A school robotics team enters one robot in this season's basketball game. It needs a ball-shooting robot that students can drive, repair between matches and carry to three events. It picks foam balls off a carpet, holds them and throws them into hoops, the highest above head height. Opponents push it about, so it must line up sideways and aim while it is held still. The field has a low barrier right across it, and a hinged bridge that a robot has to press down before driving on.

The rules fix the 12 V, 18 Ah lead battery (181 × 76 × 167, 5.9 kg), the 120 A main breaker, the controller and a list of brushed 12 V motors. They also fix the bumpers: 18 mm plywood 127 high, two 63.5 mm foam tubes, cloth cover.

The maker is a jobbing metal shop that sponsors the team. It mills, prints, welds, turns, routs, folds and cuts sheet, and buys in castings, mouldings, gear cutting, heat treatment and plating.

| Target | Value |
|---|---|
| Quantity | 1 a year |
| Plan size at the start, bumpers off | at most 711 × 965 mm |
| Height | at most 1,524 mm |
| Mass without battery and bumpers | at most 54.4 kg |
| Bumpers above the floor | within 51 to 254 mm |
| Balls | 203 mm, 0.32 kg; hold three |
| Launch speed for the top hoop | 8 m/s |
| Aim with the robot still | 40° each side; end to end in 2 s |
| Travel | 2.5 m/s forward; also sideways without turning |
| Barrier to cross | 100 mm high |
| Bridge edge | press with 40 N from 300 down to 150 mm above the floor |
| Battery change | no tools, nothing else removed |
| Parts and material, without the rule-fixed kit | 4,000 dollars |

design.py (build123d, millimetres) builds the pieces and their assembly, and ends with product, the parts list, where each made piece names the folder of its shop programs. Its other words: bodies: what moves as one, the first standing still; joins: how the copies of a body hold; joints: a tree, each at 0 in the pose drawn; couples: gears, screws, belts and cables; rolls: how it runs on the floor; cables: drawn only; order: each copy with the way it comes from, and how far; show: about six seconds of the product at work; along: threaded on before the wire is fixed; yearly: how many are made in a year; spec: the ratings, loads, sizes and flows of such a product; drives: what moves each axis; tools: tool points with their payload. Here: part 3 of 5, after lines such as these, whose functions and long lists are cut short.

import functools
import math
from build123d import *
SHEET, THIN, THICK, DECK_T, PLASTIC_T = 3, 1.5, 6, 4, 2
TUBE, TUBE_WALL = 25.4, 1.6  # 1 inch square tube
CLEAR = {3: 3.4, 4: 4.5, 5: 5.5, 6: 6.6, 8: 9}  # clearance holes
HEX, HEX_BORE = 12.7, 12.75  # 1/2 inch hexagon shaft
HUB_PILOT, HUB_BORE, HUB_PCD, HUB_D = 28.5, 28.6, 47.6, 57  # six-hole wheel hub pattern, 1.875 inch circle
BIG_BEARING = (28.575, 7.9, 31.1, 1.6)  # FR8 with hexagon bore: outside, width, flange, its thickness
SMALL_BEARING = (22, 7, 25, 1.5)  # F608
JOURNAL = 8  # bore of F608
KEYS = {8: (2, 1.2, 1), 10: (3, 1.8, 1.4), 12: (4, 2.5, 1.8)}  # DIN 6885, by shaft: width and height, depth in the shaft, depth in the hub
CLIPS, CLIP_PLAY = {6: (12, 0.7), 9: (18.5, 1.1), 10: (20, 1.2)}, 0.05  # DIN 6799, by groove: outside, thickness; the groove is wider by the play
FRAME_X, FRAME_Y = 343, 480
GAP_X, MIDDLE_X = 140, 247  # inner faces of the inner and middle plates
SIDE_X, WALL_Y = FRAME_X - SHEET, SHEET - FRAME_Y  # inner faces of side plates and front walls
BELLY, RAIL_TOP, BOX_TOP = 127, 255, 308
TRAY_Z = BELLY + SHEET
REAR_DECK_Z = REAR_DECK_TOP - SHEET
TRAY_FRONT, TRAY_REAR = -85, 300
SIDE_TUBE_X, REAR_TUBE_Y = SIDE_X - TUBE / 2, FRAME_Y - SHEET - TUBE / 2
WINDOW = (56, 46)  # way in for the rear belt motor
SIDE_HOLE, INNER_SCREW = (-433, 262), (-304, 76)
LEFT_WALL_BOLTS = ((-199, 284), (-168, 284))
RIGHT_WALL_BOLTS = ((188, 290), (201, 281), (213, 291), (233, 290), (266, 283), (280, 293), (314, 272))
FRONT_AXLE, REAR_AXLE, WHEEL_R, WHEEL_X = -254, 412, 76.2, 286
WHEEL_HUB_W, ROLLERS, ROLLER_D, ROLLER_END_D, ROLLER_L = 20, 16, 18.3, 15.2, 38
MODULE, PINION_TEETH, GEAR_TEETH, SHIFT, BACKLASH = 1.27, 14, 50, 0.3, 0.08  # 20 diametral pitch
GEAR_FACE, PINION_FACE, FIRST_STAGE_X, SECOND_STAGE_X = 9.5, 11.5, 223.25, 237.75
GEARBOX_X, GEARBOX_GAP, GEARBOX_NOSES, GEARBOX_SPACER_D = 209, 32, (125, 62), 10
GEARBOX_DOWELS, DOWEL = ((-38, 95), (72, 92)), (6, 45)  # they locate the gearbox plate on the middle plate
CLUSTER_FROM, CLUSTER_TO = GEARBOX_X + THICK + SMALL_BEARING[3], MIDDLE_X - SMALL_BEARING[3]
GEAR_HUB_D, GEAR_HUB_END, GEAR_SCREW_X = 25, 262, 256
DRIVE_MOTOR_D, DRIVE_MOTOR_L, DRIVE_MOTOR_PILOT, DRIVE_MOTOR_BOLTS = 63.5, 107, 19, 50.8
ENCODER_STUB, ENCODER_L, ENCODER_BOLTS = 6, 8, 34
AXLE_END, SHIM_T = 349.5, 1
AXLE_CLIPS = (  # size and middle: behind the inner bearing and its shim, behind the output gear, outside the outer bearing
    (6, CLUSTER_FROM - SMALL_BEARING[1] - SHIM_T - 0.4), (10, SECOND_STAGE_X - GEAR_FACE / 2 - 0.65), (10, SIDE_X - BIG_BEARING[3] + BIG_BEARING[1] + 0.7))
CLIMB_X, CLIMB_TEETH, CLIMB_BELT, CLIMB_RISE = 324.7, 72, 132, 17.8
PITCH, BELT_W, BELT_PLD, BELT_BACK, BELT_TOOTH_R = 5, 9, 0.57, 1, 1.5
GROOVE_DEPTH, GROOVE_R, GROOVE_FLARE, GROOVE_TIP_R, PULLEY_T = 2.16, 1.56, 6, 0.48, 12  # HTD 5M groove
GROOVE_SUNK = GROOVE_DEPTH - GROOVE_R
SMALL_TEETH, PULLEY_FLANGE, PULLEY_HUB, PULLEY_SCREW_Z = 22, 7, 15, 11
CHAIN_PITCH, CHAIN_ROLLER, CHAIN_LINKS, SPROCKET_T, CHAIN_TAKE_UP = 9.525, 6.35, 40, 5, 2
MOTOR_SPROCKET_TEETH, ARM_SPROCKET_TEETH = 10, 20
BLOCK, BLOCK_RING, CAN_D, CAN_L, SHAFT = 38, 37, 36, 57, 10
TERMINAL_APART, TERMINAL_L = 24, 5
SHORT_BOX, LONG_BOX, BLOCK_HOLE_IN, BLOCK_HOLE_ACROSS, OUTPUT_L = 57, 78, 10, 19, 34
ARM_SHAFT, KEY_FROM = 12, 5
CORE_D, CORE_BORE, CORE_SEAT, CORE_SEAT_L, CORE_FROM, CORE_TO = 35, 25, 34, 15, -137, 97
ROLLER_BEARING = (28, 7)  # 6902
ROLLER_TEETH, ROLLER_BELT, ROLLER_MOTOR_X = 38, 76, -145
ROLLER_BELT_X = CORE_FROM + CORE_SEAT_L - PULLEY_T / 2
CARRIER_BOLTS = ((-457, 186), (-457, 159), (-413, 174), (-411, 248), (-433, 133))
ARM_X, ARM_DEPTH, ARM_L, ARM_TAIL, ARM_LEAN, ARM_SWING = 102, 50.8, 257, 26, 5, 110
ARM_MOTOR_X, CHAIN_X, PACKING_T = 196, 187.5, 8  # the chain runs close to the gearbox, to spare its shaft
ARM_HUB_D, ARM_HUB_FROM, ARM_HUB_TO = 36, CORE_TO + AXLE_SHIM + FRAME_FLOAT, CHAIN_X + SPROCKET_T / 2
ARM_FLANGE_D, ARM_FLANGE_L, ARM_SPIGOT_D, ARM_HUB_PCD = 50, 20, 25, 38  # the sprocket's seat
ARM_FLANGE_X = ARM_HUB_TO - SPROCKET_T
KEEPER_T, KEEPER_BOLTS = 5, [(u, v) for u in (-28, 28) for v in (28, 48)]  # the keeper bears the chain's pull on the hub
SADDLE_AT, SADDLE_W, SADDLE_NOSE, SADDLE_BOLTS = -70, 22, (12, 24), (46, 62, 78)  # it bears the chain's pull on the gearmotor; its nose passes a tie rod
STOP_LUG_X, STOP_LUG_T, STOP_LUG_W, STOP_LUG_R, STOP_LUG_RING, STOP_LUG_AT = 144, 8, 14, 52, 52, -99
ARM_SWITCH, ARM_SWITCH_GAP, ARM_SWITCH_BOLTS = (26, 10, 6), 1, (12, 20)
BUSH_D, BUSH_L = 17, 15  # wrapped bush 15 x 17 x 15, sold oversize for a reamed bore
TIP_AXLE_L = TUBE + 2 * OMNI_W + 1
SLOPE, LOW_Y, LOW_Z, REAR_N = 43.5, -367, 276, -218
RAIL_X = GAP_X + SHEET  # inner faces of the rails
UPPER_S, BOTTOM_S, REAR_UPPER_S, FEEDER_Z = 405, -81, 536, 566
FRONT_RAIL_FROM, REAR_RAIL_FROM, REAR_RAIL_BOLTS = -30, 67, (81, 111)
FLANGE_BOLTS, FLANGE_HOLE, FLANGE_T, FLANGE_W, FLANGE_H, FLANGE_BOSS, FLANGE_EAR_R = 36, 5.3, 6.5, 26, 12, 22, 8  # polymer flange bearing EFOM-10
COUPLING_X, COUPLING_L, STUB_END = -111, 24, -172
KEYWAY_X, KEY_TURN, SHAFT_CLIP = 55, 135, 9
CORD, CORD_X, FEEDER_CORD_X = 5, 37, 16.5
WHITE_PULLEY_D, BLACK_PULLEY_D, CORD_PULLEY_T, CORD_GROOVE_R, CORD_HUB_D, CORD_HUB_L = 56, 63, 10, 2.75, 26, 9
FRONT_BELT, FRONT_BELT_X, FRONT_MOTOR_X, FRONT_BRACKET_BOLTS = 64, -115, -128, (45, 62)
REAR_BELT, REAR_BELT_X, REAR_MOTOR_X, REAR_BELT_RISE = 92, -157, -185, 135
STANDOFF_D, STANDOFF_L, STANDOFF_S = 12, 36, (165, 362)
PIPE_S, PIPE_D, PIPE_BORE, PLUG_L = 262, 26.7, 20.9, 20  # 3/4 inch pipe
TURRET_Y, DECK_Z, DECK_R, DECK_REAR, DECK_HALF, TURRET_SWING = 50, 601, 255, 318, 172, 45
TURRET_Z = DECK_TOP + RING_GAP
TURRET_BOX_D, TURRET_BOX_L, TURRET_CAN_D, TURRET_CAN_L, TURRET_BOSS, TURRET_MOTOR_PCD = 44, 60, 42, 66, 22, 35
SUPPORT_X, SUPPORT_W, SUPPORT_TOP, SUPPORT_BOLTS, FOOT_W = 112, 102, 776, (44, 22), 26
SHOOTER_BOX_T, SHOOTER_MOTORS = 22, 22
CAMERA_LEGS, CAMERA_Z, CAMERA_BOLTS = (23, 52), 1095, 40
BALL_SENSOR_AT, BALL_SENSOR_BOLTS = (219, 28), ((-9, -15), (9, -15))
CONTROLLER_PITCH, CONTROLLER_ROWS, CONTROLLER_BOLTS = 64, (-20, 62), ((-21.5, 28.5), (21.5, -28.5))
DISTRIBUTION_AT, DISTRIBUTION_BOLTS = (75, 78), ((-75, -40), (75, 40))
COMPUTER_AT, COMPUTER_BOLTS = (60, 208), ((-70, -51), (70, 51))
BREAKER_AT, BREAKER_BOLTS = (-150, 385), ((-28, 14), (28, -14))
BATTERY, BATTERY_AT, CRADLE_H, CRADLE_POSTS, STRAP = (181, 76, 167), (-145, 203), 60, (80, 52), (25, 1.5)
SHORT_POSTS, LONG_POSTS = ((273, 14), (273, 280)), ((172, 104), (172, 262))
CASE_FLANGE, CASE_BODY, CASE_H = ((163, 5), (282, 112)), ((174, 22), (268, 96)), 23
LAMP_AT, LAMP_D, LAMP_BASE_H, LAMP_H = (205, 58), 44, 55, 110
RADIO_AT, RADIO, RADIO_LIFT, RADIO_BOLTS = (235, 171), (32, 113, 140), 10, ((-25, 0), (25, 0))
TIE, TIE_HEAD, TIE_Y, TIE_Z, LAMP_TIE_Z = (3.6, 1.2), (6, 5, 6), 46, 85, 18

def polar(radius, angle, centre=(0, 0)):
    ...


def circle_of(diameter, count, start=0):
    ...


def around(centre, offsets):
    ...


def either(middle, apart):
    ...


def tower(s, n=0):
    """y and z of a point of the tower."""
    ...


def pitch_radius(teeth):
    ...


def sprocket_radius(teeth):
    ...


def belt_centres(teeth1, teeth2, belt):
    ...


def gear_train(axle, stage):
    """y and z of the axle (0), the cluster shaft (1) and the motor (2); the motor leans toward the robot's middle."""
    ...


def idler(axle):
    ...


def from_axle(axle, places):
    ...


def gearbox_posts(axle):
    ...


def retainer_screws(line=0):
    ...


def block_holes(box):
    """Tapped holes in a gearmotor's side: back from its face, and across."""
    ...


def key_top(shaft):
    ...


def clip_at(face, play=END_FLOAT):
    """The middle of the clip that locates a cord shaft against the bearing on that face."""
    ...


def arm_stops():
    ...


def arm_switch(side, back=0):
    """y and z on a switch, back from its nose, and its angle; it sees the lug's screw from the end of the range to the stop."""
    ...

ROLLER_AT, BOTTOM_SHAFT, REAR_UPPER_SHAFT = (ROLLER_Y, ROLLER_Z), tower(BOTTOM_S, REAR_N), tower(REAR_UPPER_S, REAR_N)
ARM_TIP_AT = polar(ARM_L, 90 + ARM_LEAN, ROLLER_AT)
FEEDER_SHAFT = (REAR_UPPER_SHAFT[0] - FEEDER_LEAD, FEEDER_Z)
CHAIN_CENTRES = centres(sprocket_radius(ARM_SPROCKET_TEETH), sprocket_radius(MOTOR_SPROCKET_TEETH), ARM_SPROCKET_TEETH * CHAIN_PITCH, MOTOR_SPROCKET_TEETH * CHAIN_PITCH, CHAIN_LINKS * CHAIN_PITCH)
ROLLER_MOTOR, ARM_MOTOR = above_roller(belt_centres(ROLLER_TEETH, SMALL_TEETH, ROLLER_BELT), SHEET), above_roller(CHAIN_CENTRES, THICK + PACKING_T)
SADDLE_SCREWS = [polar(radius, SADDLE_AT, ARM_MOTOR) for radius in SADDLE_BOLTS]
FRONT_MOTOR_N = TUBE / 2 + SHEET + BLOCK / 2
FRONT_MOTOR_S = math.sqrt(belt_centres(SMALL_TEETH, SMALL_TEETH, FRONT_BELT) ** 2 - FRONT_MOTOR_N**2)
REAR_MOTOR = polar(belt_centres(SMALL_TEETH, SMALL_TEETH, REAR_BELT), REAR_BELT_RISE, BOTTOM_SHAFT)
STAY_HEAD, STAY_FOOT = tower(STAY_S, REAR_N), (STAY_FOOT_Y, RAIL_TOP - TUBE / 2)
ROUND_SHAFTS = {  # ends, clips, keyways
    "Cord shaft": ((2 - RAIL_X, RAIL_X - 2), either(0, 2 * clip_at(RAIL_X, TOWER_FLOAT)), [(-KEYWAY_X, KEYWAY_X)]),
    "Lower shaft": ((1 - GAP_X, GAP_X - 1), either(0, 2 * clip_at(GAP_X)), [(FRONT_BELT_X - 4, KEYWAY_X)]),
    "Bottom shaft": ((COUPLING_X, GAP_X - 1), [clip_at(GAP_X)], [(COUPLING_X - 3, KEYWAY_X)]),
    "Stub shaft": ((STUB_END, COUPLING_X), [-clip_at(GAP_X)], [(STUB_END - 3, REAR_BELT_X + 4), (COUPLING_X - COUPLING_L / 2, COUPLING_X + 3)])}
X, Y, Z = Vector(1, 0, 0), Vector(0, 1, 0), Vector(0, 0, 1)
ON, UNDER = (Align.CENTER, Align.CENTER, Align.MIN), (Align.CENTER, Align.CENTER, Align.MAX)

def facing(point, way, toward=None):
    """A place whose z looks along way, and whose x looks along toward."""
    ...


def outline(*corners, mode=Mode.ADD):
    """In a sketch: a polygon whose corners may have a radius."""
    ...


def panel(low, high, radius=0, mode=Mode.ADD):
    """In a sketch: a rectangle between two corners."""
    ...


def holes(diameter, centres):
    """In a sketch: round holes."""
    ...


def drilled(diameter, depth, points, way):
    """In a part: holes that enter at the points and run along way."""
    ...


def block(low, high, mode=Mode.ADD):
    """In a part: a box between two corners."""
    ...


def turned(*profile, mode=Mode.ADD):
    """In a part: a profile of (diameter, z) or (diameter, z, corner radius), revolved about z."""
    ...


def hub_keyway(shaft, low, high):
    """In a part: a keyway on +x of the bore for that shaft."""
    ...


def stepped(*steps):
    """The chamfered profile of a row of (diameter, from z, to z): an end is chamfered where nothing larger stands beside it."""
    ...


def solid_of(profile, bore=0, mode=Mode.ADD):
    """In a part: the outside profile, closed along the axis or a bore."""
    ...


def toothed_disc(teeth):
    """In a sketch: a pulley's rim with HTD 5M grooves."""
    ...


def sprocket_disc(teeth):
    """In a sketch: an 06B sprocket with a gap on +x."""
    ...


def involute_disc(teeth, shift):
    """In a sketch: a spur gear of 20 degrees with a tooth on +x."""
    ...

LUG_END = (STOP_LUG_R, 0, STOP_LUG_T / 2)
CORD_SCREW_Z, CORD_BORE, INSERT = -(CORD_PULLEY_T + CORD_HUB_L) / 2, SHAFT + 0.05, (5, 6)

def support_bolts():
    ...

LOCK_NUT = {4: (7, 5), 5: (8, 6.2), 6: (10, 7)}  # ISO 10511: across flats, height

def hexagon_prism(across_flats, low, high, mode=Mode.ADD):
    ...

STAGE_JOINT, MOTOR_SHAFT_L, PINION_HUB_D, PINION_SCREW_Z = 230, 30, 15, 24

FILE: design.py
def make_motor_pinion():
    """It slides on over the key, and a set screw in its hub holds it there."""
    middle, end = FIRST_STAGE_X - GEARBOX_X, PINION_SCREW_Z + 4
    with BuildPart() as pinion:
        with BuildSketch(Plane.XY.offset(middle)):
            involute_disc(PINION_TEETH, SHIFT)
        extrude(amount=PINION_FACE / 2, both=True)
        solid_of([(PINION_HUB_D, middle), (PINION_HUB_D, end)])
        drilled(JOURNAL + 0.02, end, [(0, 0, 0)], Z)
        hub_keyway(JOURNAL, 0, end)
        drilled(4, PINION_HUB_D, [(0, 0, PINION_SCREW_Z)], -X)
    return pinion.part


def make_small_pulley(teeth, flange, hub, screw=None):
    """About the belt's middle: flanges to that height each side, a hub along z, and a keyway with a tapped hole over it on +x."""
    with BuildPart() as pulley:
        with BuildSketch():
            toothed_disc(teeth)
        extrude(amount=flange - 1, both=True)
        for side in (-1, 1):
            solid_of([(2 * pitch_radius(teeth) + 5, side * z) for z in (flange - 1, flange)])
        Cylinder(min(12, pitch_radius(teeth) - 3), hub, align=ON)
        Hole(SHAFT / 2 + 0.01)
        if screw is not None:
            hub_keyway(SHAFT, -flange, hub)
            drilled(4, pitch_radius(teeth), [(0, 0, screw)], X)
    return pulley.part


def loop(r1, r2, apart):
    """The outline of a belt round two circles, the second on +x."""
    slope = math.degrees(math.acos((r1 - r2) / apart))
    first, second = ([polar(r, angle, (x, 0)) for angle in angles] for r, x, angles in ((r1, 0, (slope, 180, -slope)), (r2, apart, (-slope, 0, slope))))
    return Wire([Edge.make_three_point_arc(*first), Edge.make_line(first[2], second[0]), Edge.make_three_point_arc(*second), Edge.make_line(second[2], first[0])])


def make_toothed_belt(teeth1, teeth2, length):
    r1, r2, apart = pitch_radius(teeth1), pitch_radius(teeth2), belt_centres(teeth1, teeth2, length)
    slope, run = math.degrees(math.acos((r1 - r2) / apart)), math.sqrt(apart**2 - (r1 - r2) ** 2)
    first, last = math.sqrt(5 * r1) + 2, run - math.sqrt(5 * r2) - 2
    row = [polar(first + k * PITCH, slope - 90, polar(r1 - BELT_PLD - GROOVE_SUNK, slope)) for k in range(int((last - first) / PITCH) + 1)]
    with BuildPart() as belt:
        with BuildSketch():
            add(Face(loop(r1 + BELT_BACK, r2 + BELT_BACK, apart), [loop(r1 - BELT_PLD, r2 - BELT_PLD, apart)]))
            with Locations(*[(x, side * y) for x, y in row for side in (-1, 1)]):
                Circle(BELT_TOOTH_R)  # teeth on the straight runs only
        extrude(amount=BELT_W / 2, both=True)
    return belt.part


def make_cord(pulley1, pulley2, apart):
    path = loop(*(d / 2 - CORD_GROOVE_R + CORD / 2 for d in (pulley1, pulley2)), apart)
    with BuildPart() as cord:
        with BuildSketch(Plane(origin=path @ 0, z_dir=path % 0)):
            Circle(CORD / 2)
        sweep(path=path)
    return cord.part


CHAIN_SLOPE = math.degrees(math.acos((sprocket_radius(ARM_SPROCKET_TEETH) - sprocket_radius(MOTOR_SPROCKET_TEETH)) / CHAIN_CENTRES))
CHAIN_RUN = CHAIN_CENTRES * math.sin(math.radians(CHAIN_SLOPE)) / CHAIN_PITCH  # in pitches


def chain_links():
    """The middle of each link, clockwise from where the chain leaves the arm's sprocket."""
    r1, r2, wrap = sprocket_radius(ARM_SPROCKET_TEETH), sprocket_radius(MOTOR_SPROCKET_TEETH), MOTOR_SPROCKET_TEETH * CHAIN_SLOPE / 180
    pins = []
    for k in range(CHAIN_LINKS):
        if k < CHAIN_RUN:
            pins.append(polar(k * CHAIN_PITCH, CHAIN_SLOPE - 90, polar(r1, CHAIN_SLOPE)))
        elif k < CHAIN_RUN + wrap:
            pins.append(polar(r2, CHAIN_SLOPE - (k - CHAIN_RUN) * 360 / MOTOR_SPROCKET_TEETH, (CHAIN_CENTRES, 0)))
        elif k < 2 * CHAIN_RUN + wrap:
            pins.append(polar((k - CHAIN_RUN - wrap) * CHAIN_PITCH, -CHAIN_SLOPE - 90, polar(r2, -CHAIN_SLOPE, (CHAIN_CENTRES, 0))))
        else:
            pins.append(polar(r1, -CHAIN_SLOPE - (k - 2 * CHAIN_RUN - wrap) * 360 / ARM_SPROCKET_TEETH))
    return [facing((Vector(*p) + Vector(*q)) / 2, Z, Vector(*q) - Vector(*p)) for p, q in zip(pins, pins[1:] + pins[:1])]


def chain_link(inside, plate, pin, long):
    with BuildPart() as link:
        for side in (-1, 1):
            with BuildSketch(Plane.XY.offset(side * inside)):
                SlotCenterToCenter(CHAIN_PITCH, 8.2)
            extrude(amount=side * plate)
        with Locations(*[(x, 0) for x in either(0, CHAIN_PITCH)]):
            Cylinder(pin / 2, long)
    return link.part


def make_chain():
    with BuildPart() as chain:
        for k, link in enumerate((chain_link(2.86, 1.4, CHAIN_ROLLER, 5.72), chain_link(4.33, 1, 3.28, 13.5))):  # inner and outer links
            with Locations(*chain_links()[k::2]):
                add(link)
    return chain.part


SPROCKET_HUB_D, SPROCKET_HUB_L, SPROCKET_SCREW_Z = 20, 19, 13


def make_motor_sprocket():
    with BuildPart() as sprocket:
        with BuildSketch():
            sprocket_disc(MOTOR_SPROCKET_TEETH)
        extrude(amount=SPROCKET_T / 2, both=True)
        Cylinder(SPROCKET_HUB_D / 2, SPROCKET_HUB_L, align=ON)
        Hole(ARM_SHAFT / 2 + 0.01)
        hub_keyway(ARM_SHAFT, -SPROCKET_T, SPROCKET_HUB_L)
        drilled(4, SPROCKET_HUB_D, [(0, 0, SPROCKET_SCREW_Z)], -X)
    return sprocket.part


def make_coupling():
    with BuildPart() as coupling:
        solid_of(stepped((20, -COUPLING_L / 2, COUPLING_L / 2)), SHAFT + 0.02)
        hub_keyway(SHAFT, *either(0, COUPLING_L))
        drilled(4, 10, [(0, 0, z) for z in either(0, COUPLING_L / 2)], X)
    return coupling.part


# ---------------------------------------------------------------- bought pieces: motors; the face is z = 0 and the shaft points to +z
END_CAP, SHAFT_INSIDE, TAPPED = 9, 8, 8


def make_drive_motor():
    with BuildPart() as motor:
        solid_of([(DRIVE_MOTOR_D, END_CAP - DRIVE_MOTOR_L), (DRIVE_MOTOR_D, 0), (DRIVE_MOTOR_PILOT, 0), (DRIVE_MOTOR_PILOT, 3)])
        drilled(JOURNAL + 0.1, SHAFT_INSIDE + 3, [(0, 0, 3)], -Z)
        drilled(5, TAPPED, [(x, 0, 0) for x in either(0, DRIVE_MOTOR_BOLTS)], -Z)
    return motor.part


def make_drive_motor_cap():
    with BuildPart() as cap:
        solid_of([(20, -DRIVE_MOTOR_L), (24, 3 - DRIVE_MOTOR_L), (DRIVE_MOTOR_D, 3 - DRIVE_MOTOR_L, 3), (DRIVE_MOTOR_D, END_CAP - DRIVE_MOTOR_L)])
        with Locations(*[(x, 0, 3 - DRIVE_MOTOR_L) for x in either(0, 46)]):
            Cylinder(4, 2.5, align=UNDER)
    return cap.part


def make_motor_can(diameter, length):
    with BuildPart() as can:
        solid_of([(13, -length - 4), (13, -length), (diameter, -length, 2), (diameter, 12 - length), (diameter + 1.6, 12 - length), (diameter + 1.6, -12), (diameter, -12), (diameter, 0)])
        with Locations((0, 0, 7 - length), (0, 0, -6)):
            with PolarLocations(diameter / 2, 4, 45):
                Box(6, 9, 4, mode=Mode.SUBTRACT)  # cooling slots
        with Locations(*[(0, y, -length) for y in either(0, TERMINAL_APART)]):
            Box(4.8, 0.8, TERMINAL_L, align=UNDER)
    return can.part


def make_square_gearbox(length, shaft=SHAFT):
    """It is screwed on by its +x side."""
    with BuildPart() as box:
        for top in (0, 18 - length):
            with BuildSketch(Plane.XY.offset(top)):
                RectangleRounded(BLOCK, BLOCK, 2)
            extrude(amount=-18 + 2 * (top == 0))
        Cylinder(BLOCK_RING / 2, length, align=UNDER)
        with Locations(*circle_of(42, 4, 45)):
            Cylinder(1.8, length, align=UNDER)  # tie rods
        Cylinder(10, 1.5, align=ON)
        drilled(shaft + 0.1, SHAFT_INSIDE + 1.5, [(0, 0, 1.5)], -Z)
        drilled(4, TAPPED, [(BLOCK / 2, across, -back) for back, across in block_holes(length)], -X)
    return box.part


def make_round_gearbox():
    with BuildPart() as box:
        solid_of([(TURRET_BOX_D, -TURRET_BOX_L), (TURRET_BOX_D, 8 - TURRET_BOX_L), (TURRET_BOX_D - 1, 8 - TURRET_BOX_L), (TURRET_BOX_D - 1, -12), (TURRET_BOX_D, -12), (TURRET_BOX_D, 0), (TURRET_BOSS, 0), (TURRET_BOSS, DECK_T)])
        drilled(SHAFT + 0.1, SHAFT_INSIDE + DECK_T, [(0, 0, DECK_T)], -Z)
        drilled(4, TAPPED, circle_of(TURRET_MOTOR_PCD, 4, 45), -Z)
    return box.part


def make_output_shaft(length, diameter=SHAFT):
    """With the key that it is sold with, on +x."""
    width = KEYS[diameter][0]
    with BuildPart() as shaft:
        solid_of(stepped((diameter, -SHAFT_INSIDE, length)))
        block((0, -width / 2, KEY_FROM), (key_top(diameter), width / 2, length - 2))
    return shaft.part


def make_shooter_gearbox():
    half = SUPPORT_W / 2 + 1
    with BuildPart() as box:
        with BuildSketch():
            outline((-half, -36, 6), (half, -36, 6), (half, 8, 3), (33, 8, 3), (33, 36, 6), (-half, 36, 6))
        extrude(amount=-SHOOTER_BOX_T)
        fillet(box.edges().group_by(Axis.Z)[0], 2)
        drilled(BIG_BEARING[0] + 1, 1, [(0, 0, 0)], -Z)
        drilled(22.1, SHOOTER_BOX_T - 2, [(0, 0, 0)], -Z)
        drilled(5, 12, support_bolts()[:3], -Z)
    return box.part


def make_shooter_output():
    with BuildPart() as sleeve:
        solid_of([(22, 2 - SHOOTER_BOX_T), (22, -1)])
        hexagon_prism(HEX_BORE, -SHOOTER_BOX_T, 0, Mode.SUBTRACT)
    return sleeve.part


ENCODER_D, ENCODER_H, LUG = 24, 12, 3


def make_encoder_case():
    with BuildPart() as case:
        with BuildSketch():
            SlotCenterToCenter(ENCODER_BOLTS, 8)
            holes(CLEAR[3], [(x, 0) for x in either(0, ENCODER_BOLTS)])
        extrude(amount=-LUG)
        Cylinder(ENCODER_D / 2, ENCODER_H, align=UNDER)
        drilled(18.1, ENCODER_H - 1, [(0, 0, 0)], -Z)
    return case.part


def make_encoder_disc():
    with BuildPart() as disc:
        solid_of([(18, 1 - ENCODER_H), (18, 2 - ENCODER_H), (10, 2 - ENCODER_H), (10, -3)], ENCODER_STUB)
    return disc.part

# ---------------------------------------------------------------- bought pieces: electrics; each stands on z = 0
def base_plate(width, depth, screws, clearance=CLEAR[4], thickness=LUG):
    """In a part: a unit's foot with its screw holes."""
    with BuildSketch() as foot:
        RectangleRounded(width, depth, 3)
        holes(clearance, screws)
    extrude(foot.sketch, amount=thickness)


def housing(width, depth, height, radius=3, at=(0, 0)):
    """In a part: a unit's body with rounded corners."""
    with BuildSketch() as body:
        with Locations(at):
            RectangleRounded(width, depth, radius)
    extrude(body.sketch, amount=height)


def studs(diameter, height, places):
    with Locations(*places):
        Cylinder(diameter / 2, height, align=ON)


CONTROLLER_TERMINAL, CONTROLLER_SIGNAL = (4.5, 29, 12), (24, 0, 14)


def make_speed_controller():
    x, y, z = CONTROLLER_TERMINAL
    with BuildPart() as controller:
        base_plate(56, 70, CONTROLLER_BOLTS)
        housing(40, 44, 42)
        drilled(37, 8, [(0, 0, 42)], -Z)  # fan
        studs(18, 41, [(0, 0)])
        studs(7, z, [(i * x, j * y) for i in (-1, 1) for j in (-1, 1)])
        housing(8, 10, CONTROLLER_SIGNAL[2], 1, CONTROLLER_SIGNAL[:2])
    return controller.part


BRANCH_PITCH, BRANCH_Y, BRANCH_Z, MAIN_STUDS, MAIN_STUD_Z = 12, 38, 26, ((-74, 12), (-74, 32)), 22


def make_distribution_board():
    with BuildPart() as board:
        base_plate(170, 100, DISTRIBUTION_BOLTS)
        housing(134, 92, BRANCH_Z)
        with Locations((0, 0, BRANCH_Z)):
            with GridLocations(BRANCH_PITCH, 24, 10, 2):
                Box(7, 20, 16, align=ON)  # branch breakers
        studs(6, MAIN_STUD_Z, MAIN_STUDS)
    return board.part


COMPUTER = (180, 88, 60)


def make_computer():
    with BuildPart() as computer:
        base_plate(COMPUTER[0], 116, COMPUTER_BOLTS)
        housing(*COMPUTER)
        with Locations((35, 0, COMPUTER[2])):
            with GridLocations(25, 0, 4, 1):
                Box(23, 80, 12, align=ON)  # input and output modules
    return computer.part


def make_small_unit(foot, screws, body, clearance=CLEAR[4]):
    with BuildPart() as unit:
        base_plate(*foot, screws, clearance)
        housing(*body, 2)
    return unit.part


CONVERTER, GYRO, PLUG, BREAKER, SWITCH, COUNTER = (34, 54, 22), (22, 24, 9), (48, 34, 28), (40, 46, 30), (14, 12, 6), (9, 12, 16)
BREAKER_STUDS = ((-9, -12), (9, 12))


def make_arm_switch():
    """Its nose is on x = 0, and looks to -x."""
    long, wide, high = ARM_SWITCH
    with BuildPart() as switch:
        housing(long, wide, high, 1, (long / 2, 0))
        drilled(CLEAR[3], high, [(back, 0, 0) for back in ARM_SWITCH_BOLTS], Z)
    return switch.part


def make_breaker():
    with BuildPart() as breaker:
        base_plate(73, 48, BREAKER_BOLTS)
        housing(*BREAKER)
        studs(6, BREAKER[2] + 10, BREAKER_STUDS)
    return breaker.part


def make_breaker_button():
    with BuildPart() as button:
        with Locations((10, -12, BREAKER[2])):
            Cylinder(4.5, 7, align=ON)
    return button.part


BATTERY_POSTS = ((-72, 20), (72, 20))


def make_battery():
    with BuildPart() as battery:
        housing(*BATTERY)
        for x, y in BATTERY_POSTS:
            block((x - 6, y - 1.5, BATTERY[2]), (x + 6, y + 1.5, BATTERY[2] + 11))
    return battery.part


def make_band(width, height, section, buckle, over=0):
    """A strap or cable tie about x and y, round a rectangle of that size, with its buckle on +y; there it may lie over another."""
    with BuildPart() as band:
        with BuildSketch():
            for grow, mode in ((section[1], Mode.ADD), (0, Mode.SUBTRACT)):
                x, y, corner = width / 2 + grow, height / 2 + grow, (grow,)[: bool(grow)]
                half = [(x, -y, *corner), *([(x, TIE_Y - 12), (x + over, TIE_Y - 3), (x + over, TIE_Y + 3)] if over else []), (x, y, *corner)]
                outline(*half, *[(-u, *rest) for u, *rest in reversed(half)], mode=mode)
        extrude(amount=section[0] / 2, both=True)
        with Locations((0, height / 2)):
            Box(*buckle, align=(Align.CENTER, Align.MIN, Align.CENTER))
    return band.part


def make_lamp_tie():
    with BuildPart() as tie:
        with BuildSketch():
            Circle(LAMP_D / 2 + TIE[1])
            holes(LAMP_D, [(0, 0)])
        extrude(amount=TIE[0] / 2, both=True)
        with Locations((0, LAMP_D / 2)):
            Box(*TIE_HEAD, align=(Align.CENTER, Align.MIN, Align.CENTER))
    return tie.part


MAIN_PLUG, MAIN_POLES, CRIMP_DEPTH = (81, 37, 16), 18, 8


def make_main_plug():
    with BuildPart() as plug:
        Box(*MAIN_PLUG)
        fillet(plug.edges().filter_by(Axis.X), 4)
        Box(MAIN_PLUG[0] / 3, MAIN_PLUG[1] + 3, MAIN_PLUG[2] + 2)
        for end in (-1, 1):
            drilled(9, CRIMP_DEPTH, [(end * MAIN_PLUG[0] / 2, y, 0) for y in either(0, MAIN_POLES)], -X * end)
    return plug.part


LAMP_THREAD = (22, 1.5, 10)


def make_breakout_case():
    with BuildPart() as case:
        with BuildSketch():
            panel(*CASE_FLANGE, 8)
            holes(CLEAR[5], (SHORT_POSTS[0], LONG_POSTS[0]))
        extrude(amount=LUG)
        with BuildSketch():
            panel(*CASE_BODY, 5)
        extrude(amount=CASE_H)
        drilled(LAMP_THREAD[0], LAMP_THREAD[2] + 2, [(*LAMP_AT, CASE_H)], -Z)
    return case.part


def make_lamp_base():  # its two leads pass through the stud to the breakout and are not drawn
    with BuildPart() as base:
        solid_of([(LAMP_THREAD[0], -LAMP_THREAD[2]), (LAMP_THREAD[0], 0), (LAMP_D + 4, 0), (LAMP_D + 4, 12), (LAMP_D, 14), (LAMP_D, LAMP_BASE_H)])
    return base.part


def make_lamp_dome():
    with BuildPart() as dome:
        turned((LAMP_D - 4, LAMP_BASE_H), (LAMP_D, LAMP_BASE_H), (LAMP_D, LAMP_H, 14), (0, LAMP_H), (0, LAMP_H - 2), (LAMP_D - 4, LAMP_H - 2, 12))
    return dome.part


def make_radio():
    with BuildPart() as radio:
        with Locations((0, 0, RADIO_LIFT)):
            Box(*RADIO, align=ON)
        fillet(radio.edges().filter_by(Axis.X), 8)
        block((4 - RADIO[0] / 2, -RADIO[1] / 2, RADIO_LIFT + 8), (RADIO[0] / 2 - 4, 2 - RADIO[1] / 2, RADIO_LIFT + RADIO[2] - 8), Mode.SUBTRACT)
    return radio.part


def make_radio_stand():
    """The stand, with a slot for the radio."""
    with BuildPart() as stand:
        base_plate(62, 50, RADIO_BOLTS)
        with BuildSketch(Plane.YZ):
            outline((-25, 0), (25, 0), (20, 38, 5), (-20, 38, 5))
        extrude(amount=RADIO[0] / 2 + 3, both=True)
        block((-RADIO[0] / 2, -25, RADIO_LIFT), (RADIO[0] / 2, 25, 40), Mode.SUBTRACT)
    return stand.part


def make_radio_sockets():
    with BuildPart() as sockets:
        block((4 - RADIO[0] / 2, 0.5 - RADIO[1] / 2, RADIO_LIFT + 8), (RADIO[0] / 2 - 4, 2 - RADIO[1] / 2, RADIO_LIFT + RADIO[2] - 8))
    return sockets.part


CAMERA = (58, 30, 50)


def make_camera():
    """It looks along -y from its back, which is y = 0."""
    with BuildPart() as camera:
        Box(*CAMERA, align=(Align.CENTER, Align.MAX, Align.CENTER))
        fillet(camera.edges().filter_by(Axis.Y), 8)
        with Locations(facing((0, -CAMERA[1], 0), -Y)):
            Cylinder(11, 8, align=ON)
        drilled(12, 3, [(0, -CAMERA[1] - 8, 0)], Y)
        drilled(4, TAPPED, [(x, 0, 0) for x in either(0, CAMERA_BOLTS)], -Y)
    return camera.part


SENSOR_EYE = (6, 6, 28)  # it looks at the ball through its bracket, along -x


def make_sensor_bracket():
    with BuildPart() as bracket:
        base_plate(32, 44, BALL_SENSOR_BOLTS)
        housing(22, 24, 44, 2, (-5, 8))
        drilled(12, 22, [SENSOR_EYE], -X)
    return bracket.part


def make_ball_sensor():
    with BuildPart() as sensor:
        block((6, -6, 9), (17, 18, 42))
        fillet(sensor.edges().filter_by(Axis.X), 3)
        drilled(10, 1, [SENSOR_EYE], X)
        with BuildSketch(Plane.XZ.offset(6)):
            with Locations((11.5, 25.5)):
                SlotOverall(24, 6, 90)
        extrude(amount=-0.5, mode=Mode.SUBTRACT)
    return sensor.part


# ---------------------------------------------------------------- where each copy sits, what it moves with, and when it goes in
PLACES, BODIES, JOINS, JOINTS, COUPLES, DRIVES = {}, {"frame": []}, [], [], [], []
SIDES = {-1: "left", 1: "right"}
OFF_SLOPE = Vector(0, *polar(1, SLOPE + 90))


def fit(piece, place, body="frame"):
    """Places one more copy of a piece and returns the copy's name."""
    PLACES.setdefault(piece, []).append(place)
    BODIES.setdefault(body, []).append(f"{piece}-{len(PLACES[piece])}")
    return BODIES[body][-1]


def copies(piece, shape):
    return [place * shape for place in PLACES[piece]]


def listed(vector):
    return [round(c, 4) + 0 for c in vector]


def across(x, at=(0, 0), side=1, turn=0):
    """A place at side times x whose z looks to that side, and whose x is turned up from the rear."""
    return facing((side * x, *at), X * side, (0, *polar(1, turn)))


def upright(x, side, thickness=SHEET, at=(0, 0), turn=0):
    """A plate that stands lengthwise on that side, with its inner face at x."""
    return across(x if side > 0 else -x - thickness, at, turn=turn)


def level(z, at=(0, 0), turn=0):
    return Location((*at, z), (0, 0, turn))


def point(place, *local):
    return (place * Pos(*local)).position


def heading(start, end):
    return math.degrees(math.atan2(end[1] - start[1], end[0] - start[0]))


def put(names, *moves):
    """A step of the order; the moves lead from the place outward."""
    step = {"put": [names] if isinstance(names, str) else list(names)}
    if len(moves) == 1:
        return step | {"from": listed(moves[0].normalized()), "travel": round(moves[0].length, 1)}
    return step | {"path": [listed(move) for move in moves]} if moves else step


def wound(*names):
    """Cords are laid round their pulleys and welded, the chain is closed by its link, straps are buckled and cloth is wrapped.

     At this step it is laid on its pulleys,
    with the motor or idler slid inward; that is then pulled back and screwed tight."""
    return {"put": list(names), "in_place": "wound"}


def aside(name, steps, *moves):
    """Steps that are done on the bench, and the step that brings their result in."""
    return [{"group": name, "steps": steps}, put("@" + name, *moves)]


def join(kind, first, *others):
    JOINS.extend([first, other, kind] for other in others)


def screws(piece, points, way, body="frame", *onward):
    """Screws whose heads bear at the points and whose shanks run along way; those in tapped metal get thread locker, but for the flywheels'."""
    length = float(piece.rpartition("x")[2])
    return put([fit(piece, facing(p, -way), body) for p in points], -way * (length + 2), *onward)


def bolts(piece, points, way, grip, body="frame", nuts_from=None, onward=()):
    """Screws with lock nuts behind the grip; where there is no room behind them, the nuts are held in place first."""
    thread, length = piece.split()[-1].split("x")
    nuts = [fit("Lock nut " + thread, facing(Vector(p) + way * grip, way), body) for p in points]
    if nuts_from:
        return [put(nuts, nuts_from), screws(piece, points, way, body, *onward)]
    return [screws(piece, points, way, body, *onward), put(nuts, way * (float(length) - grip + 2))]


def rivets(points, way, body="frame"):
    return put([fit(piece, facing(p, -way), body) for p in points for piece in ("Blind rivet", "Rivet mandrel")], -way * 14)


def set_screw(piece, place, z, radius, body, toward=X):
    """A set screw with thread locker in a hub at that place, with its tip on the shaft or its key."""
    length = float(piece.rpartition("x")[2])
    seat = place * facing(toward * (radius + length) + Z * z, toward)
    return put(fit(piece, seat, body), point(seat, 0, 0, length + 5) - seat.position)


def key_in(place, z, body, length=16, slid=0):
    """A key laid into the keyway under a hub at that place, and perhaps slid so far along it."""
    moves = [point(place, 0, 0, slid) - place.position] * bool(slid)
    return put(fit(f"Key 3x{length}", place * facing((SHAFT / 2 - KEYS[SHAFT][1], 0, z), X, Z), body), *moves, point(place, 10, 0, 0) - place.position)


def clip_on(shaft, size, x, at, body, side=1, turn=90):
    """An E-clip with its middle at x, sprung into its groove in that direction."""
    clip = fit(f"E-clip {size}", across(x - CLIPS[size][1] / 2, at, side, turn), body)
    join("snap", clip, shaft)
    return put(clip, Vector(0, *polar(-CLIPS[size][0], turn)))


def hinge(name, at, axis=X, on="frame", **more):
    JOINTS.append({"name": name, "type": "hinge", "on": on, "moves": name, "at": listed(at), "axis": listed(axis), **more})


def belted(piece, x, first, second, follows, drive, between):
    """A belt or cord in the plane x, from the first axis to the second."""
    belt = fit(piece, across(x, first, turn=heading(first, second)))
    COUPLES.append({"follows": follows, "drive": drive, "between": between, "belt": belt})
    return wound(belt)


def driven(joint, case, shaft, rated, peak, rpm):
    DRIVES.append({"joint": joint, "by": [case, shaft], "rated": rated, "peak": peak, "speed": round(6 * rpm)})


def chassis():
    middle, outer, wall, inner, tube = ({} for _ in range(5))
    for side, name in SIDES.items():
        middle[side], outer[side] = fit("Middle plate", upright(MIDDLE_X, side)), fit("Side plate", upright(SIDE_X, side))
        wall[side] = fit(f"{name.title()} front wall", facing((0, WALL_Y, 0), -Y, X))
        inner[side] = fit(f"{name.title()} inner plate", upright(GAP_X, side))
        tube[side] = fit("Side tube", facing((side * SIDE_TUBE_X, 0, RAIL_TOP - TUBE / 2), Z * side, Y))
    cross = [fit("Cross tube", level(TRAY_Z + TUBE / 2, (0, y))) for y in (TRAY_FRONT + TUBE / 2, TRAY_REAR - TUBE / 2)]
    deck, rear = fit("Rear deck", level(REAR_DECK_Z)), fit("Rear tube", level(RAIL_TOP - TUBE / 2, (0, REAR_TUBE_Y)))
    shelf = fit("Motor shelf", level(REAR_MOTOR[1] - BLOCK / 2 - THICK))
    for side in SIDES:
        join("weld", middle[side], *cross, deck, wall[side])
        join("weld", outer[side], deck, wall[side], tube[side])
        join("weld", inner[side], wall[side], cross[0])
    join("weld", deck, rear, *tube.values())
    join("weld", shelf, middle[-1], inner[-1])
    return [
        put(middle[-1]), put([*cross, shelf], X * 30), put(middle[1], X * 30), put(deck, Z * 100),
        *[put(outer[side], X * side * 30) for side in SIDES], put(wall.values(), -Y * 30), put(inner.values(), Z * 300), put([*tube.values(), rear], Z * 40),
        put(fit("Axle carrier", upright(RAIL_X, -1, THICK)), Z * 190), screws("Button screw M5x8", [(-GAP_X, *at) for at in CARRIER_BOLTS], -X),
        *bolts("Button screw M4x10", [(-GAP_X, *INNER_SCREW)], -X, SHEET)]


def flanged_bearing(kind, place, plate, body):
    rings = [fit(f"{kind} outer ring", place), fit(f"{kind} inner ring", place, body)]
    join("press", rings[0], plate)
    return put(rings, place.position - point(place, 0, 0, 10))


def mesh(line, mate):
    """The turn of a pinion that meshes with a gear turned by mate, along that line of centres."""
    return line + 180 + 180 / PINION_TEETH - (mate - line) * GEAR_TEETH / PINION_TEETH


def drive_corner(axle, side):
    corner = f"{'front' if axle < 0 else 'rear'} {SIDES[side]}"
    wheel, cluster, rotor, idle = (f"{corner} {part}" for part in ("wheel", "cluster", "rotor", "idler"))
    axes, out, inward = [gear_train(axle, stage) for stage in range(3)], X * side, 1 if axle < 0 else -1
    line = heading(axes[0], axes[1])
    middle_plate, side_plate = (f"{plate} plate-{1 + (side > 0)}" for plate in ("Middle", "Side"))
    on_axle, on_cluster = across(0, axes[0], side), across(0, axes[1], side, mesh(line, 0))
    motor_face, on_rotor = (across(GEARBOX_X, axes[2], side, turn) for turn in (line + 90, mesh(line, mesh(line, 0))))
    encoder_face = across(GEARBOX_X, axes[0], side, line + 90)
    for body, at in zip((wheel, cluster, rotor, idle), (*axes, idler(axle))):
        hinge(body, (side * WHEEL_X if body == wheel else side * CLIMB_X if body == idle else side * STAGE_JOINT, *at))

    output = fit("Output gear", on_axle, wheel)
    cluster_shaft, cluster_gear, cluster_pinion = (fit(f"Cluster {part}", on_cluster, cluster) for part in ("shaft", "gear", "pinion"))
    steps = [
        flanged_bearing("Axle bearing", across(SIDE_X - BIG_BEARING[3], axes[0], side), side_plate, wheel),
        flanged_bearing("Gearbox bearing", across(CLUSTER_TO, axes[1], side), middle_plate, cluster),
        put(output, -out * 18, -Z * 100),
        *aside(corner + " cluster", [put(cluster_shaft), put(cluster_gear, -out * 25), put(cluster_pinion, out * 25)], -out * 20, -Z * 140)]

    plate = fit(f"{'Front' if axle < 0 else 'Rear'} gearbox plate", facing((side * (GEARBOX_X + THICK / 2) - inward * THICK / 2, axle, 0), X * inward, Y * inward))
    motor = [fit("Drive motor", motor_face), fit("Drive motor cap", motor_face), fit("Drive motor shaft", on_rotor, rotor)]
    pinion = fit("Motor pinion", on_rotor, rotor)
    retainer = across(-GEARBOX_X - THICK - SHEET, axes[0], -side, line)
    gearbox = [
        put(plate), *[flanged_bearing("Gearbox bearing", across(-CLUSTER_FROM, axes[k], -side), plate, body) for k, body in enumerate((wheel, cluster))],
        put(fit("Bearing retainer", retainer), out * 10), screws("Button screw M3x8", [point(retainer, x, y, 0) for x, y in retainer_screws()], -out),
        put(motor, -out * 35), screws("Button screw M5x12", [point(motor_face, x, 0, THICK) for x in either(0, DRIVE_MOTOR_BOLTS)], -out),
        put(pinion, out * 25), set_screw("Set screw M4x3", on_rotor, PINION_SCREW_Z, JOURNAL / 2, rotor, -X)]
    steps += aside(corner + " gearbox", gearbox, -out * 23, *([Vector(0, 30, -30), -Z * 160] if axle < 0 else [-Z * 190]))
    dowels = [fit("Dowel 6x45", across(GEARBOX_X - 2, at, side)) for at in from_axle(axle, GEARBOX_DOWELS)]
    join("press", plate, *dowels)
    for at, way in zip(gearbox_posts(axle), (-Z * 110, Z * 160 if axle < 0 else Y * 100, -Z * 110)):
        steps.append(put(fit("Gearbox spacer", across(MIDDLE_X - GEARBOX_GAP, at, side)), way))
    steps += [put(dowels, out * DOWEL[1]), screws("Cap screw M5x40", [(side * (MIDDLE_X + SHEET), *at) for at in gearbox_posts(axle)], -out)]

    hand, at_wheel = "Left" if side * axle > 0 else "Right", across(WHEEL_X, axes[0], side)
    mecanum = [fit(f"{hand}-hand mecanum {part}", at_wheel, wheel) for part in ("wheel", "rollers")]
    pulley, shaft = fit("Climb pulley", across(CLIMB_X - PULLEY_T / 2, axes[0], side), wheel), fit("Wheel axle", on_axle, wheel)
    steps += aside(corner + " wheel", [
        put(fit("Wheel hub", on_axle, wheel)), put(mecanum, -out * 65), put(pulley, out * 25),
        screws("Cap screw M5x55", [point(at_wheel, x, y, -WHEEL_HUB_W / 2) for x, y in circle_of(HUB_PCD, 6)], out, wheel)], -Z * 160)
    steps += [
        put(shaft, out * 155), put(fit("Shim ring", across(CLUSTER_FROM - SMALL_BEARING[1] - SHIM_T, axes[0], side), wheel), -out * 15),
        *[clip_on(shaft, size, x, axes[0], wheel, side) for size, x in AXLE_CLIPS], set_screw("Set screw M5x6", on_axle, GEAR_SCREW_X, HEX / 2, wheel, Y),
        put([fit("Encoder case", encoder_face), fit("Encoder disc", encoder_face, wheel)], -out * 15),
        screws("Button screw M3x8", [point(encoder_face, x, 0, -LUG) for x in either(0, ENCODER_BOLTS)], out, "frame", -out * 10, -Z * 110)]

    idler_pulley = fit("Idler pulley", across(CLIMB_X, idler(axle), side), idle)
    steps += aside(corner + " idler", [put(fit("Idler axle", across(0, idler(axle), side))), put(idler_pulley, out * 25)], -Z * 150)
    steps.append(belted("Climb belt", side * CLIMB_X, axes[0], idler(axle), idle, wheel, [idler_pulley, pulley]))
    steps += [screws("Button screw M5x12", [(side * x, *idler(axle))], way) for x, way in ((MIDDLE_X, out), (FRAME_X, -out))]
    for follows, drive, between in ((cluster, wheel, [cluster_pinion, output]), (rotor, cluster, [pinion, cluster_gear])):
        COUPLES.append({"follows": follows, "drive": drive, "ratio": -GEAR_TEETH / PINION_TEETH, "between": between})
    driven(wheel, motor[0], motor[2], 5, 28, 415)
    return steps


def gearmotor(kind, face, body, box=SHORT_BOX, on="frame", shaft=None):
    return [fit(f"{kind} gearbox", face, on), fit(f"{kind} motor", face * Pos(0, 0, -box), on), fit(f"{kind} motor shaft", shaft or face, body)]


def side_screws(face, box, bracket=SHEET, screw="Button screw M4x10"):
    """The four screws that hold a square gearbox to its bracket."""
    return screws(screw, [point(face, BLOCK / 2 + bracket, v, -back) for back, v in block_holes(box)], face.position - point(face, 1, 0, 0))


def small_pulley(piece, x, at, body, side=1, push=30, turn=90):
    """Steps that push a toothed pulley onto a shaft's end, over its key, and lock it."""
    place = across(side * x, at, side, turn)
    return [put(fit(piece, place, body), X * side * push), set_screw("Set screw M4x5", place, PULLEY_SCREW_Z, key_top(SHAFT), body)]


def keyed_gearmotor(kind, x, at, turn, body):
    """A square gearmotor that looks to +x, with its key turned up."""
    face = across(x, at, turn=turn)
    hinge(body, face.position)
    return face, gearmotor(kind, face, body, shaft=across(x, at, turn=90))


def first(steps):
    return steps[0]["put"][0]


WHITE_PULLEY, BLACK_PULLEY, CORDS_X, FEEDER_CORDS_X = "White cord pulley", "Black cord pulley", either(0, 2 * CORD_X), either(0, 2 * FEEDER_CORD_X)
CORD_SHAFTS = {  # axis, pulleys, mounting faces of the bearings, their turn, way out
    "feeder": (FEEDER_SHAFT, dict.fromkeys(FEEDER_CORDS_X, WHITE_PULLEY), RAIL_X, 0, Y * 220),
    "rear upper shaft": (REAR_UPPER_SHAFT, dict.fromkeys(CORDS_X + FEEDER_CORDS_X, WHITE_PULLEY), RAIL_X, SLOPE, -OFF_SLOPE * 120),
    "front upper shaft": (tower(UPPER_S), dict.fromkeys(CORDS_X, BLACK_PULLEY), RAIL_X, SLOPE, -Y * 220),
    "front belts": (tower(0), dict.fromkeys(CORDS_X, WHITE_PULLEY), GAP_X, SLOPE, OFF_SLOPE * 120),
    "rear belts": (BOTTOM_SHAFT, dict.fromkeys(CORDS_X, WHITE_PULLEY), GAP_X, SLOPE, -Z * 120)}
RAIL_FACE, CORD_PULLEYS = RAIL_X + TUBE, {}


def cord_shaft(body, piece="Cord shaft", more=()):
    """A shaft with its pulleys, clips and bearings, built on the bench and bolted in."""
    at, pulleys, face, turn, way = CORD_SHAFTS[body]
    hinge(body, (0, *at))
    shaft = fit(piece, across(0, at, turn=KEY_TURN), body)
    bench = [put(shaft)]
    for x in sorted(pulleys, key=abs):
        place = across(-abs(x), at, -math.copysign(1, x), KEY_TURN)  # the hub looks away from the ball
        seat = place * facing((CORD_HUB_D / 2 - 0.3, 0, CORD_SCREW_Z), X)
        CORD_PULLEYS[body, x], insert = fit(pulleys[x], place, body), fit("Insert M4x6", seat, body)
        join("press", CORD_PULLEYS[body, x], insert)
        bench += [
            key_in(place, -CORD_HUB_L / 2, body), put(CORD_PULLEYS[body, x], X * math.copysign(face, x)),
            put(insert, point(seat, 0, 0, 10) - seat.position), set_screw("Set screw M4x6", place, CORD_SCREW_Z, key_top(SHAFT), body)]
    bench += [*more, *[clip_on(shaft, SHAFT_CLIP, x, at, body) for x in ROUND_SHAFTS[piece][1]]]
    for side in SIDES:
        bench.append(put([fit(part, across(-face, at, -side, turn)) for part in ("Flange bearing", "Flange bearing insert")], X * side * 25))
    steps = aside(body, bench, way)
    for side in SIDES:
        head = RAIL_X if body == "rear belts" else RAIL_FACE + THIN * (side > 0 and body == "front upper shaft")
        grip = head - face + FLANGE_T
        screw = f"Button screw M5x{5 * math.ceil((grip + LOCK_NUT[5][1] + 1) / 5)}"
        steps += bolts(screw, [(side * head, *polar(u, turn, at)) for u in either(0, FLANGE_BOLTS)], -X * side, grip, nuts_from=Vector(0, *polar(20, turn + 90)))
    return steps


def crush_sleeves():
    """One in each screw hole of the tower's tubes."""
    places = [tower(s) for s in (*either(0, FLANGE_BOLTS), *STANDOFF_S, *either(UPPER_S, FLANGE_BOLTS))]
    places += [tower(s, REAR_N) for s in (*REAR_RAIL_BOLTS, *STANDOFF_S, PIPE_S, *either(REAR_UPPER_S, FLANGE_BOLTS))]
    places += [(y, FEEDER_Z) for y in either(FEEDER_SHAFT[0], FLANGE_BOLTS)]
    steps = [put([fit("Small crush sleeve", across(RAIL_X, at, side)) for at in places], X * side * 30) for side in SIDES]
    return steps + [put([fit("Small crush sleeve", facing((-RAIL_X - TUBE / 2, *tower(s, -TUBE / 2)), OFF_SLOPE)) for s in FRONT_BRACKET_BOLTS], OFF_SLOPE * 30)]


def tower_on_bench():
    deck = fit("Deck", level(DECK_Z))
    steps = [put(deck)]
    for side in SIDES:
        x = side * (RAIL_X + TUBE / 2)
        rails = [fit(piece, across(x, tower(0, n), turn=SLOPE)) for piece, n in (("Front rail", 0), ("Rear rail", REAR_N))]
        bar = fit("Top bar", across(x, (0, FEEDER_Z)))
        for rail in rails:
            join("weld", rail, deck, bar)
        steps += [put(rails, -Z * 30), put(bar, X * side * 40)]
    steps += [*crush_sleeves(), put(fit("Side panel", upright(RAIL_FACE, 1, THIN, tower(0), SLOPE)), X * 100)]
    for body in ("feeder", "rear upper shaft", "front upper shaft"):
        steps += cord_shaft(body)
    guide, posts = RAIL_X - STANDOFF_L - PLASTIC_T, [tower(s, n) for s in STANDOFF_S for n in (0, REAR_N)]
    for side in SIDES:
        steps += [
            put([fit("Standoff", across(RAIL_X - STANDOFF_L, at, side)) for at in posts], -X * side * 20),
            screws("Button screw M5x40", [(side * (RAIL_FACE + THIN * (side > 0)), *at) for at in posts], -X * side),
            put(fit("Ball guide", upright(guide, side, PLASTIC_T, tower(0), SLOPE)), -X * side * 20, -Z * 330)]
        if side < 0:
            steps.append(put(fit("Guide wing", upright(guide - PLASTIC_T, side, PLASTIC_T, tower(0), SLOPE)), X * 20))
        steps.append(screws("Button screw M5x16", [(side * (guide - PLASTIC_T * (k < 2 and side < 0)), *at) for k, at in enumerate(posts)], X * side))
    at = tower(PIPE_S, REAR_N)
    pipe, plugs = fit("Cross pipe", across(-RAIL_X, at)), [fit("Pipe plug", across(-RAIL_X, at, side)) for side in SIDES]
    join("glue", pipe, *plugs)
    steps += aside("cross pipe", [put(pipe), *[put(plug, -X * side * 25) for plug, side in zip(plugs, SIDES)]], -OFF_SLOPE * 60)
    return steps + [screws("Button screw M5x40", [(side * (RAIL_FACE + THIN * (side > 0)), *at)], -X * side) for side in SIDES]


def conveyor():
    steps = aside("tower", tower_on_bench(), Z * 300)
    run = Vector(0, *STAY_FOOT) - Vector(0, *STAY_HEAD)
    for side in SIDES:
        steps += [
            *bolts("Button screw M5x35", [(side * RAIL_FACE, *tower(s, REAR_N)) for s in REAR_RAIL_BOLTS], -X * side, SHEET + TUBE),
            put(fit("Stay", facing((side * (RAIL_FACE + SHEET / 2), *STAY_HEAD), run.cross(X * side), run)), Vector(0, 15, 20), Y * 120),
            rivets([(side * (RAIL_FACE + SHEET), *STAY_HEAD)], -X * side), rivets([(side * (SIDE_X - TUBE - SHEET), *STAY_FOOT)], X * side)]

    at = tower(FRONT_MOTOR_S, FRONT_MOTOR_N)
    face, motor = keyed_gearmotor("Belt", FRONT_MOTOR_X, at, SLOPE - 90, "front belt motor")
    upper, lower = small_pulley("Belt pulley", FRONT_BELT_X, at, "front belt motor"), small_pulley("Belt pulley", FRONT_BELT_X, tower(0), "front belts", push=-45, turn=KEY_TURN)
    bracket = fit("Front motor bracket", facing((0, *tower(0, TUBE / 2)), OFF_SLOPE, X))
    steps += [
        *cord_shaft("front belts", "Lower shaft", [key_in(across(FRONT_BELT_X, tower(0), turn=KEY_TURN), 5, "front belts"), *lower]),
        *aside("front belt drive", [put(motor), put(bracket, -OFF_SLOPE * 10), side_screws(face, SHORT_BOX), *upper], OFF_SLOPE * 60),
        belted("Front drive belt", FRONT_BELT_X, tower(0), at, "front belt motor", "front belts", [first(upper), first(lower)]),
        *bolts("Button screw M5x35", [(-RAIL_X - TUBE / 2, *tower(s, TUBE / 2 + SHEET)) for s in FRONT_BRACKET_BOLTS], -OFF_SLOPE, SHEET + TUBE)]
    driven("front belts", motor[0], motor[2], 1.2, 10, 740)

    face, motor = keyed_gearmotor("Belt", REAR_MOTOR_X, REAR_MOTOR, -90, "rear belt motor")
    coupling, halves = across(COUPLING_X, BOTTOM_SHAFT, turn=KEY_TURN), either(0, COUPLING_L / 2)
    stub = fit("Stub shaft", across(0, BOTTOM_SHAFT, turn=KEY_TURN), "rear belts")
    upper, lower = small_pulley("Belt pulley", REAR_BELT_X, REAR_MOTOR, "rear belt motor", -1, -26), small_pulley("Yellow belt pulley", REAR_BELT_X, BOTTOM_SHAFT, "rear belts", -1, turn=KEY_TURN)
    steps += [
        *cord_shaft("rear belts", "Bottom shaft", [put(fit("Shaft coupling", coupling, "rear belts"), -X * 20)]),
        put(stub, -X * 33, -Z * 90), clip_on(stub, SHAFT_CLIP, -clip_at(GAP_X), BOTTOM_SHAFT, "rear belts", turn=SLOPE + 90),
        *[key_in(coupling, z, "rear belts", 10, 30) for z in halves], *[set_screw("Set screw M4x4", coupling, z, key_top(SHAFT), "rear belts") for z in halves],
        key_in(across(-REAR_BELT_X, BOTTOM_SHAFT, -1, KEY_TURN), 5, "rear belts"), *lower,
        *aside("rear belt drive", [put(motor), *upper], Z * (WINDOW[1] - BLOCK) / 2, -X * 200),
        belted("Rear drive belt", REAR_BELT_X, BOTTOM_SHAFT, REAR_MOTOR, "rear belt motor", "rear belts", [first(upper), first(lower)]), side_screws(face, SHORT_BOX, THICK, "Button screw M4x12")]
    driven("rear belts", motor[0], motor[2], 1.2, 10, 740)

    for piece, places, drive, follows in (("Front cord", CORDS_X, "front belts", "front upper shaft"), ("Rear cord", CORDS_X, "rear belts", "rear upper shaft"), ("Feeder cord", FEEDER_CORDS_X, "rear upper shaft", "feeder")):
        steps += [belted(piece, x, CORD_SHAFTS[drive][0], CORD_SHAFTS[follows][0], follows, drive, [CORD_PULLEYS[follows, x], CORD_PULLEYS[drive, x]]) for x in places]
    return steps

def intake():
    on_axle, chain_line = across(0, ROLLER_AT), heading(ROLLER_AT, ARM_MOTOR)
    on_hub, middle = across(0, ROLLER_AT, turn=chain_line + CHAIN_SLOPE), ARM_X + TUBE / 2
    tip = ARM_TIP_AT
    hinge("roller", (0, *ROLLER_AT))
    hinge("arm", (middle, *ROLLER_AT), range=[-ARM_LEAN, ARM_SWING - ARM_LEAN])
    core, pulley = fit("Roller core", on_axle, "roller"), fit("Roller pulley", across(CORE_FROM + CORE_SEAT_L - PULLEY_T, ROLLER_AT), "roller")
    foam = fit("Roller foam", across(CORE_FROM + CORE_SEAT_L, ROLLER_AT), "roller")
    join("glue", core, pulley, foam)
    roller = [put(core), put(pulley, -X * 20), put(foam, X * 215)]
    for side, x in ((-1, CORE_FROM), (1, CORE_TO - ROLLER_BEARING[1])):
        rings = [fit("Roller bearing outer ring", across(x, ROLLER_AT), "roller"), fit("Roller bearing inner ring", across(x, ROLLER_AT))]
        join("press", core, rings[0])
        roller.append(put(rings, X * side * 10))
    roller.insert(-1, put(fit("Bearing spacer", across(CORE_FROM + ROLLER_BEARING[1], ROLLER_AT)), X * 230))

    hub, tube, tip_axle = fit("Arm hub", on_hub, "arm"), fit("Arm tube", across(middle, ROLLER_AT, turn=90 + ARM_LEAN), "arm"), fit("Tip axle", across(middle, tip), "arm")
    bushes = [fit("Arm bush", across(x, ROLLER_AT), "arm") for x in (ARM_HUB_FROM, ARM_HUB_TO - BUSH_L)]
    on_lug = across(STOP_LUG_X, ROLLER_AT, turn=STOP_LUG_AT)
    sprocket, lug = fit("Arm sprocket", on_hub * Pos(0, 0, ARM_FLANGE_X), "arm"), fit("Stop lug", on_lug, "arm")
    join("weld", hub, tube, lug)
    join("press", hub, *bushes)
    join("press", tube, tip_axle)
    arm = [
        put(hub), put(lug, -X * 55), put(tube, -X * 30), *[put(bush, X * side * 20) for bush, side in zip(bushes, SIDES)], put(sprocket, X * 10),
        screws("Button screw M5x16", [point(on_hub, x, y, ARM_HUB_TO) for x, y in circle_of(ARM_HUB_PCD, 6)], -X, "arm"), put(tip_axle, X * 60),
        screws("Cap screw M4x8", [point(on_lug, *LUG_END)], on_lug.position - point(on_lug, 1, 0, 0), "arm")]
    for side, name in SIDES.items():
        place, end = across(middle + side * (TIP_AXLE_L + TUBE) / 4, tip), middle + side * TIP_AXLE_L / 2
        hinge(f"{name} tip wheel", place.position, on="arm")
        arm += [
            put([fit(piece, place, f"{name} tip wheel") for piece in ("Omni wheel", "Omni rollers")], X * side * 32),
            put(fit("Tip washer", facing((end, *tip), X * side), "arm"), X * side * 10), screws("Button screw M4x10", [(end + side * THIN, *tip)], -X * side, "arm")]

    shims = [fit("Axle shim", across(x, ROLLER_AT)) for x in (-GAP_X, CORE_TO)]
    bench = [
        *roller, put(fit("Roller axle", on_axle), X * 245), put(shims[0], -X * 10), put(shims[1], X * 170), *aside("arm", arm, X * 195),
        put(fit("Axle spacer", across(-MIDDLE_X, ROLLER_AT, -1)), X * 90)]
    switches = [across(RAIL_X, nose, turn=angle) for nose, angle in map(arm_switch, SIDES)]
    steps = [
        *bolts("Cap screw M6x12", [(RAIL_X, *at) for at in arm_stops()], -X, SHEET), put([fit("Arm switch", place) for place in switches], X * 10),
        screws("Button screw M3x10", [point(place, back, 0, ARM_SWITCH[2]) for place in switches for back in ARM_SWITCH_BOLTS], -X),
        *aside("roller and arm", bench, Z * 140),
        screws("Cap screw M8x20", [(-RAIL_X - THICK, *ROLLER_AT)], X), screws("Cap screw M8x16", [(MIDDLE_X + SHEET, *ROLLER_AT)], -X),
        put(fit("Hub keeper", across(GAP_X - KEEPER_T, ROLLER_AT)), Z * 100),
        *[step for at in around(ROLLER_AT, KEEPER_BOLTS) for step in bolts("Cap screw M4x14", [(RAIL_X, *at)], -X, SHEET + KEEPER_T, nuts_from=Z * 70, onward=[Z * 90])]]

    behind_wall = facing((0, WALL_Y + SHEET, 0), -Y, X)
    face, motor = keyed_gearmotor("Roller", ROLLER_MOTOR_X, ROLLER_MOTOR, 180, "roller motor")
    small = small_pulley("Belt pulley", ROLLER_BELT_X, ROLLER_MOTOR, "roller motor")
    steps += aside("roller drive", [put(motor), put(fit("Roller motor bracket", behind_wall), -Y * 10), side_screws(face, SHORT_BOX), *small], Z * 60)
    steps.append(belted("Roller belt", ROLLER_BELT_X, ROLLER_AT, ROLLER_MOTOR, "roller motor", "roller", [first(small), pulley]))
    steps += bolts("Button screw M5x12", [(x, -FRAME_Y, z) for x, z in LEFT_WALL_BOLTS], Y, 2 * SHEET)
    driven("roller", motor[0], motor[2], 1.3, 10, 700)

    face = across(-ARM_MOTOR_X, ARM_MOTOR, -1, 180)
    on_shaft = across(-CHAIN_X, ARM_MOTOR, -1, chain_line + CHAIN_SLOPE - (math.ceil(CHAIN_RUN) - CHAIN_RUN - 3) * 360 / MOTOR_SPROCKET_TEETH)
    hinge("arm motor", face.position)
    motor, small = gearmotor("Arm", face, "arm motor", LONG_BOX, shaft=on_shaft * Pos(0, 0, CHAIN_X - ARM_MOTOR_X)), fit("Motor sprocket", on_shaft, "arm motor")
    steps += aside("arm drive", [
        put(motor), put(fit("Arm motor packing", facing((ARM_MOTOR_X, WALL_Y + THICK + PACKING_T / 2, ARM_MOTOR[1]), -Y, X)), -Y * 10),
        put(fit("Arm motor bracket", facing((0, WALL_Y + THICK, 0), -Y, X)), -Y * 10), side_screws(face, LONG_BOX, THICK + PACKING_T, "Button screw M4x20"), put(small, -X * 32),
        set_screw("Set screw M4x4", on_shaft, SPROCKET_SCREW_Z, ARM_SHAFT / 2, "arm motor", -X)], Z * 60)
    driven("arm", motor[0], motor[2], 14, 57, 37)  # the peak is at the 30 A that its controller is limited to: 1.9 kN in a chain that breaks at 8.9
    return [
        *steps, belted("Chain", CHAIN_X, ROLLER_AT, ARM_MOTOR, "arm motor", "arm", [small, sprocket]), screws("Button screw M5x8", [(x, -FRAME_Y, z) for x, z in RIGHT_WALL_BOLTS], Y),
        put(fit("Arm motor saddle", across(MIDDLE_X - THICK, ARM_MOTOR, turn=SADDLE_AT)), Vector(0, *polar(8, SADDLE_AT)), Y * 40, Z * 100),
        *bolts("Button screw M5x16", [(MIDDLE_X - THICK, *at) for at in SADDLE_SCREWS], X, THICK + SHEET, onward=[Y * 40, Z * 120])]


def on_turret(points, grip):
    """Countersunk screws from under the turret plate, and their nuts on what they hold."""
    return bolts("Sunk screw M4x16", [(x, y, TURRET_Z) for x, y in points], Z, DECK_T + grip, "turret")
